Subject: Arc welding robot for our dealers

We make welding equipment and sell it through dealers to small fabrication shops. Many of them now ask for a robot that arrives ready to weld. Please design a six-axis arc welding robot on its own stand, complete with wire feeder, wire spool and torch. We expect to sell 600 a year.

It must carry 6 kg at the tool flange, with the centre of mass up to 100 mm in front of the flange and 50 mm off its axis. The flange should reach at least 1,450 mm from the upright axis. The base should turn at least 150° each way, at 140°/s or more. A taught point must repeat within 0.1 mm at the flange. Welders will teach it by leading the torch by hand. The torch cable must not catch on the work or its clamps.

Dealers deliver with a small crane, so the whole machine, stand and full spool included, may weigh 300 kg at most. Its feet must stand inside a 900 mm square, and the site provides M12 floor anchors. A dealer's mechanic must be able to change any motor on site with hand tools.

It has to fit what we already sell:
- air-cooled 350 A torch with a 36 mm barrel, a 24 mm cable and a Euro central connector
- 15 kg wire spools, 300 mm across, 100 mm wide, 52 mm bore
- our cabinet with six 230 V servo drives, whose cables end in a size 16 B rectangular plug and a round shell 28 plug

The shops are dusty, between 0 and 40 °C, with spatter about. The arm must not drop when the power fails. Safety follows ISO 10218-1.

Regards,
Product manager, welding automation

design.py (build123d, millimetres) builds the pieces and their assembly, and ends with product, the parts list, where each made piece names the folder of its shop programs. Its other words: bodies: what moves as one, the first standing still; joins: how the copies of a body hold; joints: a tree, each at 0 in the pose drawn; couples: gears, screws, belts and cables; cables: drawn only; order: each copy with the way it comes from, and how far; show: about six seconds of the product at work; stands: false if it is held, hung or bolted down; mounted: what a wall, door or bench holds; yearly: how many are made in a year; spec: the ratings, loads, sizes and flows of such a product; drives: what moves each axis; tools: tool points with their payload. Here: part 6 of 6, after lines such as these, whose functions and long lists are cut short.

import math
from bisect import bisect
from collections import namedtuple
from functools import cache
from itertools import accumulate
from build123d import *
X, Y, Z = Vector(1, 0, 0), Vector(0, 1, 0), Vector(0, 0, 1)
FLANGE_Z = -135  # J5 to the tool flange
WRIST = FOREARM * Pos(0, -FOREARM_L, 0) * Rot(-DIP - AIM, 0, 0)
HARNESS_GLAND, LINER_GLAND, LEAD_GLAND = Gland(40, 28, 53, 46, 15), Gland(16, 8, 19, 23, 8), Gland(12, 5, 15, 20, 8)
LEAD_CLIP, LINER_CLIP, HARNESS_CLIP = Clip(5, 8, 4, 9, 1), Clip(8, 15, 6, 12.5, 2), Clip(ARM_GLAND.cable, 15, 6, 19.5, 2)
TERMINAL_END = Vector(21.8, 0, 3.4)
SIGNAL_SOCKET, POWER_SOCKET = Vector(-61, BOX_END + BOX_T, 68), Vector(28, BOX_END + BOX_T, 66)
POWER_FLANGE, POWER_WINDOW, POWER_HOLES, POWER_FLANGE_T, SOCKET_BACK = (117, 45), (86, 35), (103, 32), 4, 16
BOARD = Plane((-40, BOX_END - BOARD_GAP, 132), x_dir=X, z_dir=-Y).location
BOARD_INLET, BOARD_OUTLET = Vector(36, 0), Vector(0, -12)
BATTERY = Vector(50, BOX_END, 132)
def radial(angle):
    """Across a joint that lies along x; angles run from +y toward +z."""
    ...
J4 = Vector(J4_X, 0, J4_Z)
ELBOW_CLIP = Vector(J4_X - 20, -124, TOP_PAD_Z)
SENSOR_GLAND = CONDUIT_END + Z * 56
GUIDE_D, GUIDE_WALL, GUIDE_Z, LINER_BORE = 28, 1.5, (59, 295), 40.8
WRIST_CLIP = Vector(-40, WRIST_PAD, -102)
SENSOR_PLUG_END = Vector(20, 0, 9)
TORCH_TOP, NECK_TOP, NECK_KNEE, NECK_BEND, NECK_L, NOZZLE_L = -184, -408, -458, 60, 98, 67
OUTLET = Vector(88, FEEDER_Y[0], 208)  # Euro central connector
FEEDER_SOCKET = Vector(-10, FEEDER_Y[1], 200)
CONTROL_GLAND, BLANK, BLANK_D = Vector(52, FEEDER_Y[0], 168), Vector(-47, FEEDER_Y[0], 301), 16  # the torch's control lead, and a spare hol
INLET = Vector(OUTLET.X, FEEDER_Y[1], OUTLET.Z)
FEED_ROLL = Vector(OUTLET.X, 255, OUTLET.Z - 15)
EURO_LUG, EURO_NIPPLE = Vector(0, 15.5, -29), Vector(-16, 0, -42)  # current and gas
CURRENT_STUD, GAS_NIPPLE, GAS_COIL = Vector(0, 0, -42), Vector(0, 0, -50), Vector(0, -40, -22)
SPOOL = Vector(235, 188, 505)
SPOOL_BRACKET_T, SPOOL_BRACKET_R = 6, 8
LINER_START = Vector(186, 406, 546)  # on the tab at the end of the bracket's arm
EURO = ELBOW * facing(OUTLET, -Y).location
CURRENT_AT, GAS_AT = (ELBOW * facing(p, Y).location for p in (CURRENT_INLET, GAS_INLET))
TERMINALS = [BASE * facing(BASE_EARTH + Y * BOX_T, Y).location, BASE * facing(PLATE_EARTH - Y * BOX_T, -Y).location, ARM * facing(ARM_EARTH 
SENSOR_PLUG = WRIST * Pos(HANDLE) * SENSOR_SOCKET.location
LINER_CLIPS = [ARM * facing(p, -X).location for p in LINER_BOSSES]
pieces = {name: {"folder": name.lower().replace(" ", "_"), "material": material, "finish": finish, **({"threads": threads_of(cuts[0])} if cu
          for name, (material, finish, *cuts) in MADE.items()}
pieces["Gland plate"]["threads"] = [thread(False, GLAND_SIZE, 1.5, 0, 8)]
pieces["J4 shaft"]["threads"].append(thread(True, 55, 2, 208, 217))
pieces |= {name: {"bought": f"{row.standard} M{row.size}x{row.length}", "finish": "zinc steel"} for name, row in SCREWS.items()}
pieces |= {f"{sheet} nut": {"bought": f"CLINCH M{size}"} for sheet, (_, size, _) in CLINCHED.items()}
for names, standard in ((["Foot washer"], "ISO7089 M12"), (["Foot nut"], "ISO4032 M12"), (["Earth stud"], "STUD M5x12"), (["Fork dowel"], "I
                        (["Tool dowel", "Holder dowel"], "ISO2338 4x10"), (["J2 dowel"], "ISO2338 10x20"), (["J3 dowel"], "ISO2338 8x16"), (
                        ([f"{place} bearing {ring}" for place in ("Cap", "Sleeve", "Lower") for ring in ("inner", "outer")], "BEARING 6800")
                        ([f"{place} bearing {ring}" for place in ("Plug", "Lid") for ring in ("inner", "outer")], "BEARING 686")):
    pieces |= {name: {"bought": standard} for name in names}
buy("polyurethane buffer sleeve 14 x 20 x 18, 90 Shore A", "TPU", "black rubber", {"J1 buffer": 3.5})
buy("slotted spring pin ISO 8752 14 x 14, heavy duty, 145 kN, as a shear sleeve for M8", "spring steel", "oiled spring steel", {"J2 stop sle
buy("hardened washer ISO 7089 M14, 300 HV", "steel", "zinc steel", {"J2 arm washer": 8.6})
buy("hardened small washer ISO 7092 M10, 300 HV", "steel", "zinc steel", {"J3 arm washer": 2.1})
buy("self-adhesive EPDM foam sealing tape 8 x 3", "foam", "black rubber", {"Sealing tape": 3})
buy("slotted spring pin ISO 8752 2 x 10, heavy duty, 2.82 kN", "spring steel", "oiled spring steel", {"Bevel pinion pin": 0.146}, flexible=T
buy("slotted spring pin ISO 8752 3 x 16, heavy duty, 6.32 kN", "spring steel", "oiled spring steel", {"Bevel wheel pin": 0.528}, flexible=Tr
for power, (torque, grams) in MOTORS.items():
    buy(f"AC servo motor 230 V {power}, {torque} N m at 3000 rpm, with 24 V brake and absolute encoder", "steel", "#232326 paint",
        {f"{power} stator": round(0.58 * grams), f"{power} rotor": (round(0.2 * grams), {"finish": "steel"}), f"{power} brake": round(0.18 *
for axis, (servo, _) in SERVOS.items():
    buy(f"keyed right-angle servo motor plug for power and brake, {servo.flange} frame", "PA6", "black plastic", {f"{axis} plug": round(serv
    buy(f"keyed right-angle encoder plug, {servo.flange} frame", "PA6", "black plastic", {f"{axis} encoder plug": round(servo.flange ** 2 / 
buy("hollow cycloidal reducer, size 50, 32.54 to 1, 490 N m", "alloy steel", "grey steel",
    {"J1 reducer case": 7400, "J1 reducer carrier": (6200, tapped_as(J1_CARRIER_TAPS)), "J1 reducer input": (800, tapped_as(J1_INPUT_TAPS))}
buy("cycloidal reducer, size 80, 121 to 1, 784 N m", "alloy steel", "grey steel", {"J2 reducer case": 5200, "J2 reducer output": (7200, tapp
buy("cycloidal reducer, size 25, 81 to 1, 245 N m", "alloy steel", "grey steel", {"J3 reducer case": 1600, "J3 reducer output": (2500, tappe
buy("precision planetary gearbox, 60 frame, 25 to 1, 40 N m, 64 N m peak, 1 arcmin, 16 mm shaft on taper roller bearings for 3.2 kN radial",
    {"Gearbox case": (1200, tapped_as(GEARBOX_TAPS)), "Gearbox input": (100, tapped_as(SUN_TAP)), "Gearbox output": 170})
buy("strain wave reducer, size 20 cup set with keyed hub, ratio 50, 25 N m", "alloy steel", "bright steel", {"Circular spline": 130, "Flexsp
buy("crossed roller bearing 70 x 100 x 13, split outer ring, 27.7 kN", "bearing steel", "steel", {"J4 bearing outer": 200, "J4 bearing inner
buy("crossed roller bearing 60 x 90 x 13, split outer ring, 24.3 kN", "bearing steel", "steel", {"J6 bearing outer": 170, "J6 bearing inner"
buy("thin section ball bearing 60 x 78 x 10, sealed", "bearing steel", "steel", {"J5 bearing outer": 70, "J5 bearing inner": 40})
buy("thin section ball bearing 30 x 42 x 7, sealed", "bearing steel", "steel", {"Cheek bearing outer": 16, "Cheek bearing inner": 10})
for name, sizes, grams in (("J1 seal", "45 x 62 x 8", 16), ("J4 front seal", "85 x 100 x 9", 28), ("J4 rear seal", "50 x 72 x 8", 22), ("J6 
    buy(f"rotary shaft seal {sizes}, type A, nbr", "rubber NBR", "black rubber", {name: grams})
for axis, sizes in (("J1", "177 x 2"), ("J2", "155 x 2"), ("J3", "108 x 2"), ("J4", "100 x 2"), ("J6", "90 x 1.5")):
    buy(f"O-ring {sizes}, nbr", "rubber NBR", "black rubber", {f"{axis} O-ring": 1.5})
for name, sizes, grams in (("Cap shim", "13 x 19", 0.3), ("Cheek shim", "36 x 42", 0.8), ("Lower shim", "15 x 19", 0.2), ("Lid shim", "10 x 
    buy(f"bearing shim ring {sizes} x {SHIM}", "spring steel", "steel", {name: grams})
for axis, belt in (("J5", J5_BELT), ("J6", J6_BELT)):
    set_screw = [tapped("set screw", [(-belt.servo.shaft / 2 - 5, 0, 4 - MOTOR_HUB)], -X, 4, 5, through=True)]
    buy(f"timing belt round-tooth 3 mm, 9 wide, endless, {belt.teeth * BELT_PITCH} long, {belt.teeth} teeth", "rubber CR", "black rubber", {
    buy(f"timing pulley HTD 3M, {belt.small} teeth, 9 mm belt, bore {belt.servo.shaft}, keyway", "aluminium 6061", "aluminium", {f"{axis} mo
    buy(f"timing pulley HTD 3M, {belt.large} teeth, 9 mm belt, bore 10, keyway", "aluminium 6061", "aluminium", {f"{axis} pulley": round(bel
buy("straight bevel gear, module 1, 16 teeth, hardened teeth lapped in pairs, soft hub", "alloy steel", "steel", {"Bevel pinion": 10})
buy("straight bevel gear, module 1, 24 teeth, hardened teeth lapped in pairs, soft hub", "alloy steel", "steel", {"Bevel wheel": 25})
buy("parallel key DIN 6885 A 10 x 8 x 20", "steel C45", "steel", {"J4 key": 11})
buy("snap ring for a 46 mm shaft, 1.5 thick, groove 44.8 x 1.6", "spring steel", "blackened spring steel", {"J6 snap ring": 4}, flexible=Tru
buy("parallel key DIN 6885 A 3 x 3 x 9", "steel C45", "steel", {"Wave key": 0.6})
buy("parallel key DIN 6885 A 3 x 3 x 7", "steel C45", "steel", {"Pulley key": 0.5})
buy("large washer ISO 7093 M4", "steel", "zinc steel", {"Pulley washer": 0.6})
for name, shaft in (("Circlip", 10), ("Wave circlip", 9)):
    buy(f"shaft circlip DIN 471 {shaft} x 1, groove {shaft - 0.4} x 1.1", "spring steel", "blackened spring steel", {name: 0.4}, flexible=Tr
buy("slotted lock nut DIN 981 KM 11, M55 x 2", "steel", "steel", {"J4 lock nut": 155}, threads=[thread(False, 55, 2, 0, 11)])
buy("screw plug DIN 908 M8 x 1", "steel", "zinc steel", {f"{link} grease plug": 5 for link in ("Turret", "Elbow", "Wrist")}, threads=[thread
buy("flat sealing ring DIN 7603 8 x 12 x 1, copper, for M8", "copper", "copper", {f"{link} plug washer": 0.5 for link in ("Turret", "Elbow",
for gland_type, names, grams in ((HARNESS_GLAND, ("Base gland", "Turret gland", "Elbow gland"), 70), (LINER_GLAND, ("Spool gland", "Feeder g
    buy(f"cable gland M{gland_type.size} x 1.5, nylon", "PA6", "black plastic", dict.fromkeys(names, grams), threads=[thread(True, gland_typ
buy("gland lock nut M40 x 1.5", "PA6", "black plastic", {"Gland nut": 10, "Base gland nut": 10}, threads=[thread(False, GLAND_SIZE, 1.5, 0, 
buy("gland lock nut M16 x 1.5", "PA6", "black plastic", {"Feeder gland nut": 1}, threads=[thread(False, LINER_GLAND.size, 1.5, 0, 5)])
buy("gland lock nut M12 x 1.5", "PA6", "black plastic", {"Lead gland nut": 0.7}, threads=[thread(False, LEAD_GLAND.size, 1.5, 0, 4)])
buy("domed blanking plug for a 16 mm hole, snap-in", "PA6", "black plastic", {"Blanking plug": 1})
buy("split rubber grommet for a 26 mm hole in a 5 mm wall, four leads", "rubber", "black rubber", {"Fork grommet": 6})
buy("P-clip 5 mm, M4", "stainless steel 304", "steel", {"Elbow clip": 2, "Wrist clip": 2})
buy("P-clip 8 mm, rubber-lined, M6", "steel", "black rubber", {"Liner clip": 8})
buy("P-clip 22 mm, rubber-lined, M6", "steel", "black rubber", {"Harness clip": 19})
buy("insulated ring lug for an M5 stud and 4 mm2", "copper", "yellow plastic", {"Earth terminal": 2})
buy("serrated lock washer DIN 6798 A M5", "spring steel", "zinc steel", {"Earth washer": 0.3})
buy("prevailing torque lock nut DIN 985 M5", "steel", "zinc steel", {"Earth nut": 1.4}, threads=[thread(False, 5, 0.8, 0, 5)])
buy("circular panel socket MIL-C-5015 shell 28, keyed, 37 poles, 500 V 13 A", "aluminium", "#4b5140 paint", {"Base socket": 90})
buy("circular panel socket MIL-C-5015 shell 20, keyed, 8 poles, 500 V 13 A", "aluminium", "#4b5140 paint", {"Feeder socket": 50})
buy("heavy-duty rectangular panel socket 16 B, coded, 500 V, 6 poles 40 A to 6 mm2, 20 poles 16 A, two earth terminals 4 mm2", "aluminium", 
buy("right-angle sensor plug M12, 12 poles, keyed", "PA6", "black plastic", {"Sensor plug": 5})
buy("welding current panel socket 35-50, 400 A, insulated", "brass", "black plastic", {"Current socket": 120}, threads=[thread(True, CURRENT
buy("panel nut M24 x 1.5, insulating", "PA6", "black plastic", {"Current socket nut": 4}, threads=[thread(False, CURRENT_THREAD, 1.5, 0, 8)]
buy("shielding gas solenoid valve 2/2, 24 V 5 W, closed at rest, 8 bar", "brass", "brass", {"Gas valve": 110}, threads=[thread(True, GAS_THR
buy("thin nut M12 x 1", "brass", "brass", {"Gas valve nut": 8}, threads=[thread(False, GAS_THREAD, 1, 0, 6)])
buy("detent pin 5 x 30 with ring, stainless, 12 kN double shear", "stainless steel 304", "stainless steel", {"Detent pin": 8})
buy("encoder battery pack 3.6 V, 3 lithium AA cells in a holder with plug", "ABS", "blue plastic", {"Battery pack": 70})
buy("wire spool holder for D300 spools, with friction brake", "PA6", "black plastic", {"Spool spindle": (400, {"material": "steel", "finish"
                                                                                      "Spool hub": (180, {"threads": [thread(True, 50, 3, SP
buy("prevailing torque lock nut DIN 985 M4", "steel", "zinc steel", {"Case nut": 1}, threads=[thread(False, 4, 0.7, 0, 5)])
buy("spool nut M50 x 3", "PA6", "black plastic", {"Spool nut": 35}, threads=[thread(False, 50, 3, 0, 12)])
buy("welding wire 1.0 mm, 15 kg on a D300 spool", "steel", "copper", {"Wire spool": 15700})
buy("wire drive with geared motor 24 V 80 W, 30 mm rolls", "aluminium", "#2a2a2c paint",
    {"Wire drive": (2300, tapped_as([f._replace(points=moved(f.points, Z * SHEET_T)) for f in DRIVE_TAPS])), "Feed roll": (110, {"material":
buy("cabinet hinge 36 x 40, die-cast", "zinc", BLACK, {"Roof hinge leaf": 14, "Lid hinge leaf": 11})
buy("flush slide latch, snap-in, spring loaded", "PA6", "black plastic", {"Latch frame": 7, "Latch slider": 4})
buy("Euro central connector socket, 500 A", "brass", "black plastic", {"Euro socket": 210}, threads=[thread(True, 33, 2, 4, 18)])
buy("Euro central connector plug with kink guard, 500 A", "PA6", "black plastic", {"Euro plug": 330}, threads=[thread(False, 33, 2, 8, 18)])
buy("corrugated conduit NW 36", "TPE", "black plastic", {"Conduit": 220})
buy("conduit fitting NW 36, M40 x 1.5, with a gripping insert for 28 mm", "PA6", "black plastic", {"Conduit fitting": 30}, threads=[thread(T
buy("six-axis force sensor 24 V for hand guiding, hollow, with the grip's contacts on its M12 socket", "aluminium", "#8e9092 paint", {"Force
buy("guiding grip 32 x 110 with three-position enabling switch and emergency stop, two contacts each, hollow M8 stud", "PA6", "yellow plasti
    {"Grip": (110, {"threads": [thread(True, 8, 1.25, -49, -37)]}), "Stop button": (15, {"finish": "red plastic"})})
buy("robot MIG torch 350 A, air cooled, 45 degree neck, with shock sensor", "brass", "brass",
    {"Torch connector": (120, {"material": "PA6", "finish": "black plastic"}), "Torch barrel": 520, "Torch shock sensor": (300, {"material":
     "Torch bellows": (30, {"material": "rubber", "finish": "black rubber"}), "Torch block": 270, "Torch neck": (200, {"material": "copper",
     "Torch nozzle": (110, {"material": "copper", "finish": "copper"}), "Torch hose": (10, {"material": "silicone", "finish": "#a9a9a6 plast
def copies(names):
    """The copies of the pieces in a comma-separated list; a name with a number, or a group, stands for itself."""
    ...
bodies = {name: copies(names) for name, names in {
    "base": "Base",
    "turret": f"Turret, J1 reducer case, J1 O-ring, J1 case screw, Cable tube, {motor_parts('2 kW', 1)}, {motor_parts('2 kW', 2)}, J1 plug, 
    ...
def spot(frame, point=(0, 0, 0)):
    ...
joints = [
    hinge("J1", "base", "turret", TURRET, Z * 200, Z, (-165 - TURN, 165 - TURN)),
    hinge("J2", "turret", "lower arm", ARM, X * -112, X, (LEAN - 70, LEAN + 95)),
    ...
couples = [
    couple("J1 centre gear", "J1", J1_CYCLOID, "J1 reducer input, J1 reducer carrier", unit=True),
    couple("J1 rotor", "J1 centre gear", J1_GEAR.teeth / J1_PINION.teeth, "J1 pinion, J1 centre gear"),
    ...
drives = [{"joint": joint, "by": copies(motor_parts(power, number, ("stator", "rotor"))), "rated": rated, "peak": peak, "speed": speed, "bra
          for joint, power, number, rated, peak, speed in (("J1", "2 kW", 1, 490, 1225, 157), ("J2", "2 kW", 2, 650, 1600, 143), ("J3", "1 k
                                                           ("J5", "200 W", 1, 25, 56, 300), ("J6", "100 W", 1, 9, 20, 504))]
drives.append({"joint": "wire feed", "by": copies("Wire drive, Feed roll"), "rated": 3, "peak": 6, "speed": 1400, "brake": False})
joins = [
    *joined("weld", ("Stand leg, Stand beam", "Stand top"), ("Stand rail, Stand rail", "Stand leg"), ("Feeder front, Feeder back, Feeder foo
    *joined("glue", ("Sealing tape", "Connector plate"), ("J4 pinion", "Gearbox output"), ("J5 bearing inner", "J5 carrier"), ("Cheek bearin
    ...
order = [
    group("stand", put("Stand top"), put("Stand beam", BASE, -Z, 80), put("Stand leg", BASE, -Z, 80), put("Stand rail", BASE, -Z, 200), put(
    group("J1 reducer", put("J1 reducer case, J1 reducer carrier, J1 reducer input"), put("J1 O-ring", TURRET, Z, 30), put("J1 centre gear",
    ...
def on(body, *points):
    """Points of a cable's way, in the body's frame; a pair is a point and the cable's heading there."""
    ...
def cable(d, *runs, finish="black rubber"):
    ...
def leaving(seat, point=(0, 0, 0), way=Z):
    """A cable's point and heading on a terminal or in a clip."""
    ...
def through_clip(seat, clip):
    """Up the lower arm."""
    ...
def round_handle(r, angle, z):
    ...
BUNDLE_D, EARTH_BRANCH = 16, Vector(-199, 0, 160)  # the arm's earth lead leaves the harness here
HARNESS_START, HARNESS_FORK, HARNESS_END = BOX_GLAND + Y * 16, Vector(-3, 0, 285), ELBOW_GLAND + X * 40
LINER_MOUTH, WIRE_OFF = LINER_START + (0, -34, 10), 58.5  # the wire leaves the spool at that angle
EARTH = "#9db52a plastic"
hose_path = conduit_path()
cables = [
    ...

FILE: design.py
    cable(24, on("elbow", (OUTLET - Y * 90, -Y), *[(hose_path @ (k / 30), hose_path % (k / 30)) for k in range(31)], (J4 - Y * 184, -Y)),
          on("forearm", (Y * -GUIDE_Z[1], -Y), (0, -420, 0), (0, -590, 16), (0, -655, -8)), on("wrist", ((0, 0, -75), -Z)), on("flange", (Z * (TORCH_TOP - 8), -Z))),
    cable(5, [("flange", *leaving(SENSOR_PLUG, SENSOR_PLUG_END, X))],
          on("flange", *[round_handle(*p) for p in ((72, 160, -30), (78, 150, -72), (62, 138, -94), (50, 120, -70), (51, 108, -25), (47, 104, 14), (18, 100, 25), (22, -60, 23))], (-80, -36, -127)),
          on("wrist", (-54, -70, -128), (WRIST_CLIP + (-9, -3.7, 0), Z), (-50, -66, -72), (-80, -30, -62)),
          on("forearm", (-104, -660, -70), (-118, -595, -72), (-120, -525, -43), (-120, -501, 9), (-120, -467, 64), (-119, -449, 106), (-92, -426, 130), (-20, -372, 127), (32, -322, 127),
             (58, -294, 116), (73, -286, 82)),
          on("elbow", (45, -278, 224), (45, -253, 206), (45, -221, 218), (39, -205, 249), (20, -196, 277), (-6, -172, 294), (-28, -128, 296), (ELBOW_CLIP + (0, 9, 3.7), -X), (-88, -92, 293), (-80, -44, 280), (-56, -20, 258),
             (SENSOR_GLAND + Y * LEAD_GLAND.height, -Y), (SENSOR_GLAND - Y * 12, -Y), (-58, -114, 240), (-110, -128, 234), (-150, -138, 200), (HARNESS_END + (0, 0, 9), -X))),
    cable(9, on("flange", ((-5, -22, -205), -Y - Z), (-8, -42, -250), (-8, -54, -305), ((-4, -31, -328), Y))),
    cable(7, on("elbow", (FEEDER_SOCKET - Y * 14.5, -Y), ((-20, FEED_ROLL.Y + 31, FEED_ROLL.Z), -Y))),
    *[cable(1.6, on("base", (BATTERY + (-27, -9, s * 1.25), -X), ((BOARD * Pos(BOARD_INLET + (0, s * 1.25, 6))).position, -X)), finish=finish) for s, finish in ((1, "red plastic"), (-1, "black plastic"))],
    cable(5, on("base", ((BOARD * Pos(BOARD_OUTLET + Z * 10)).position, -Y), (-46, 268, 110), (-56, 266, 88), (SIGNAL_SOCKET + (0, -SOCKET_BACK, 12), Y)), finish="grey plastic"),
    cable(4, [("base", *leaving(TERMINALS[0], TERMINAL_END, X))], on("base", (46, 218, 142), (62, 255, 96), (POWER_SOCKET + (37, -SOCKET_BACK, 0), Y)), finish=EARTH),
    cable(4, [("base", *leaving(TERMINALS[1], TERMINAL_END, X))], on("base", (38, 290, 100), (26, 270, 96), (-4, 268, 82), (POWER_SOCKET + (-37, -SOCKET_BACK, 0), Y)), finish=EARTH),
    cable(4, [("lower arm", *leaving(TERMINALS[2], TERMINAL_END, X))], on("lower arm", (-191, 21, 94), (-198, 16, 122), (EARTH_BRANCH, Z - Y / 2)), finish=EARTH),
    # Welding wire, liner hose, current, gas and the feeder's leads
    cable(1, on("turret", (SPOOL + X * (LINER_START.X - SPOOL.X) + radial(WIRE_OFF) * 140.5, radial(WIRE_OFF - 90)), (LINER_MOUTH, radial(WIRE_OFF - 90))), finish="copper"),
    cable(LINER_GLAND.cable, on("turret", (LINER_MOUTH, radial(WIRE_OFF - 90)), (LINER_START - Y * SPOOL_BRACKET_T, Y), (LINER_START + Y * LINER_GLAND.height, Y),
                               (125, 520, 470), (25, 345, 355), (-110, 150, 430), (-155, 45, 470), (-245, -35, 515)),
          through_clip(LINER_CLIPS[0], LINER_CLIP), on("lower arm", (-258, 41, 330)), through_clip(LINER_CLIPS[1], LINER_CLIP),
          on("elbow", (-210, 80, -60), (-95, 135, 110), (-105, 260, 195), (-25, 485, 205), (INLET + Y * LINER_GLAND.height, -Y), ((INLET.X, FEED_ROLL.Y + 60, INLET.Z), -Y))),
    cable(1, on("elbow", ((INLET.X, FEED_ROLL.Y + 60, INLET.Z), -Y), (OUTLET + Y * 55, -Y)), finish="copper"),
    cable(14, [("elbow", *leaving(CURRENT_AT, CURRENT_STUD, -Z))], on("elbow", (72, 250, 294), (85, 186, 277)), [("elbow", *leaving(EURO, EURO_LUG, -Y))]),
    cable(9, [("elbow", *leaving(GAS_AT, GAS_NIPPLE, -Z))], on("elbow", (-8, 250, 276), (4, 192, 238), (34, 177, 212)), [("elbow", *leaving(EURO, EURO_NIPPLE, X))], finish="blue plastic"),
    cable(4, [("elbow", *leaving(GAS_AT, GAS_COIL, -Y))], on("elbow", (-27, 354, 343), (-46, 346, 322), (-44, 334, 260), (-30, 334, 218), (FEEDER_SOCKET + (-8, -16, 10), Y))),
    cable(LEAD_GLAND.cable, on("elbow", (OUTLET + (0, -90, -25), -Z), (76, 44, 138), (54, 44, 116), (28, 46, 138), (8, 52, 182), (0, 56, 218), (10, 58, 240), (26, 60, 246), (36, 64, 232),
                               (38, 70, 204), (46, 86, 174), (CONTROL_GLAND - Y * LEAD_GLAND.height, Y), (CONTROL_GLAND + Y * 10, Y), (38, 174, 164),
                               (0, 205, 150), (-16, 280, 148), (-16, 335, 180), (FEEDER_SOCKET + (-4, -16, -10), Y)), finish="grey plastic"),
]

product = {
    "name": "Six-axis arc welding robot",
    "yearly": 600,
    "pieces": pieces,
    "bodies": bodies,
    "joins": joins,
    "joints": joints,
    "couples": couples,
    "drives": drives,
    "tools": [{"on": "Tool flange-1", "at": spot(WRIST, Z * FLANGE_Z), "payload_kg": 6}],
    "cables": cables,
    "order": order,
    "show": [
        {"move": {"J1": 25, "J2": 50, "J3": -32, "J5": -12, "J6": 90}, "seconds": 1.3},
        {"move": {"J1": -15, "J4": -50, "J6": 140, "wire feed": 1800, "spool": 190}, "seconds": 2.2, "steady": True},
        {"move": {"J1": -35, "J2": 25, "J3": -35, "J4": 110, "J5": -40, "J6": -120}, "seconds": 1.4},
        {"move": {"J1": 0, "J2": 0, "J3": 0, "J4": 0, "J5": 0, "J6": 0}, "seconds": 1.3},
    ],
    # The base is bolted to the stand, and the stand to the floor
    "stands": False,
    "mounted": copies("Stand foot"),
    "spec": {"grams": 259000},
}
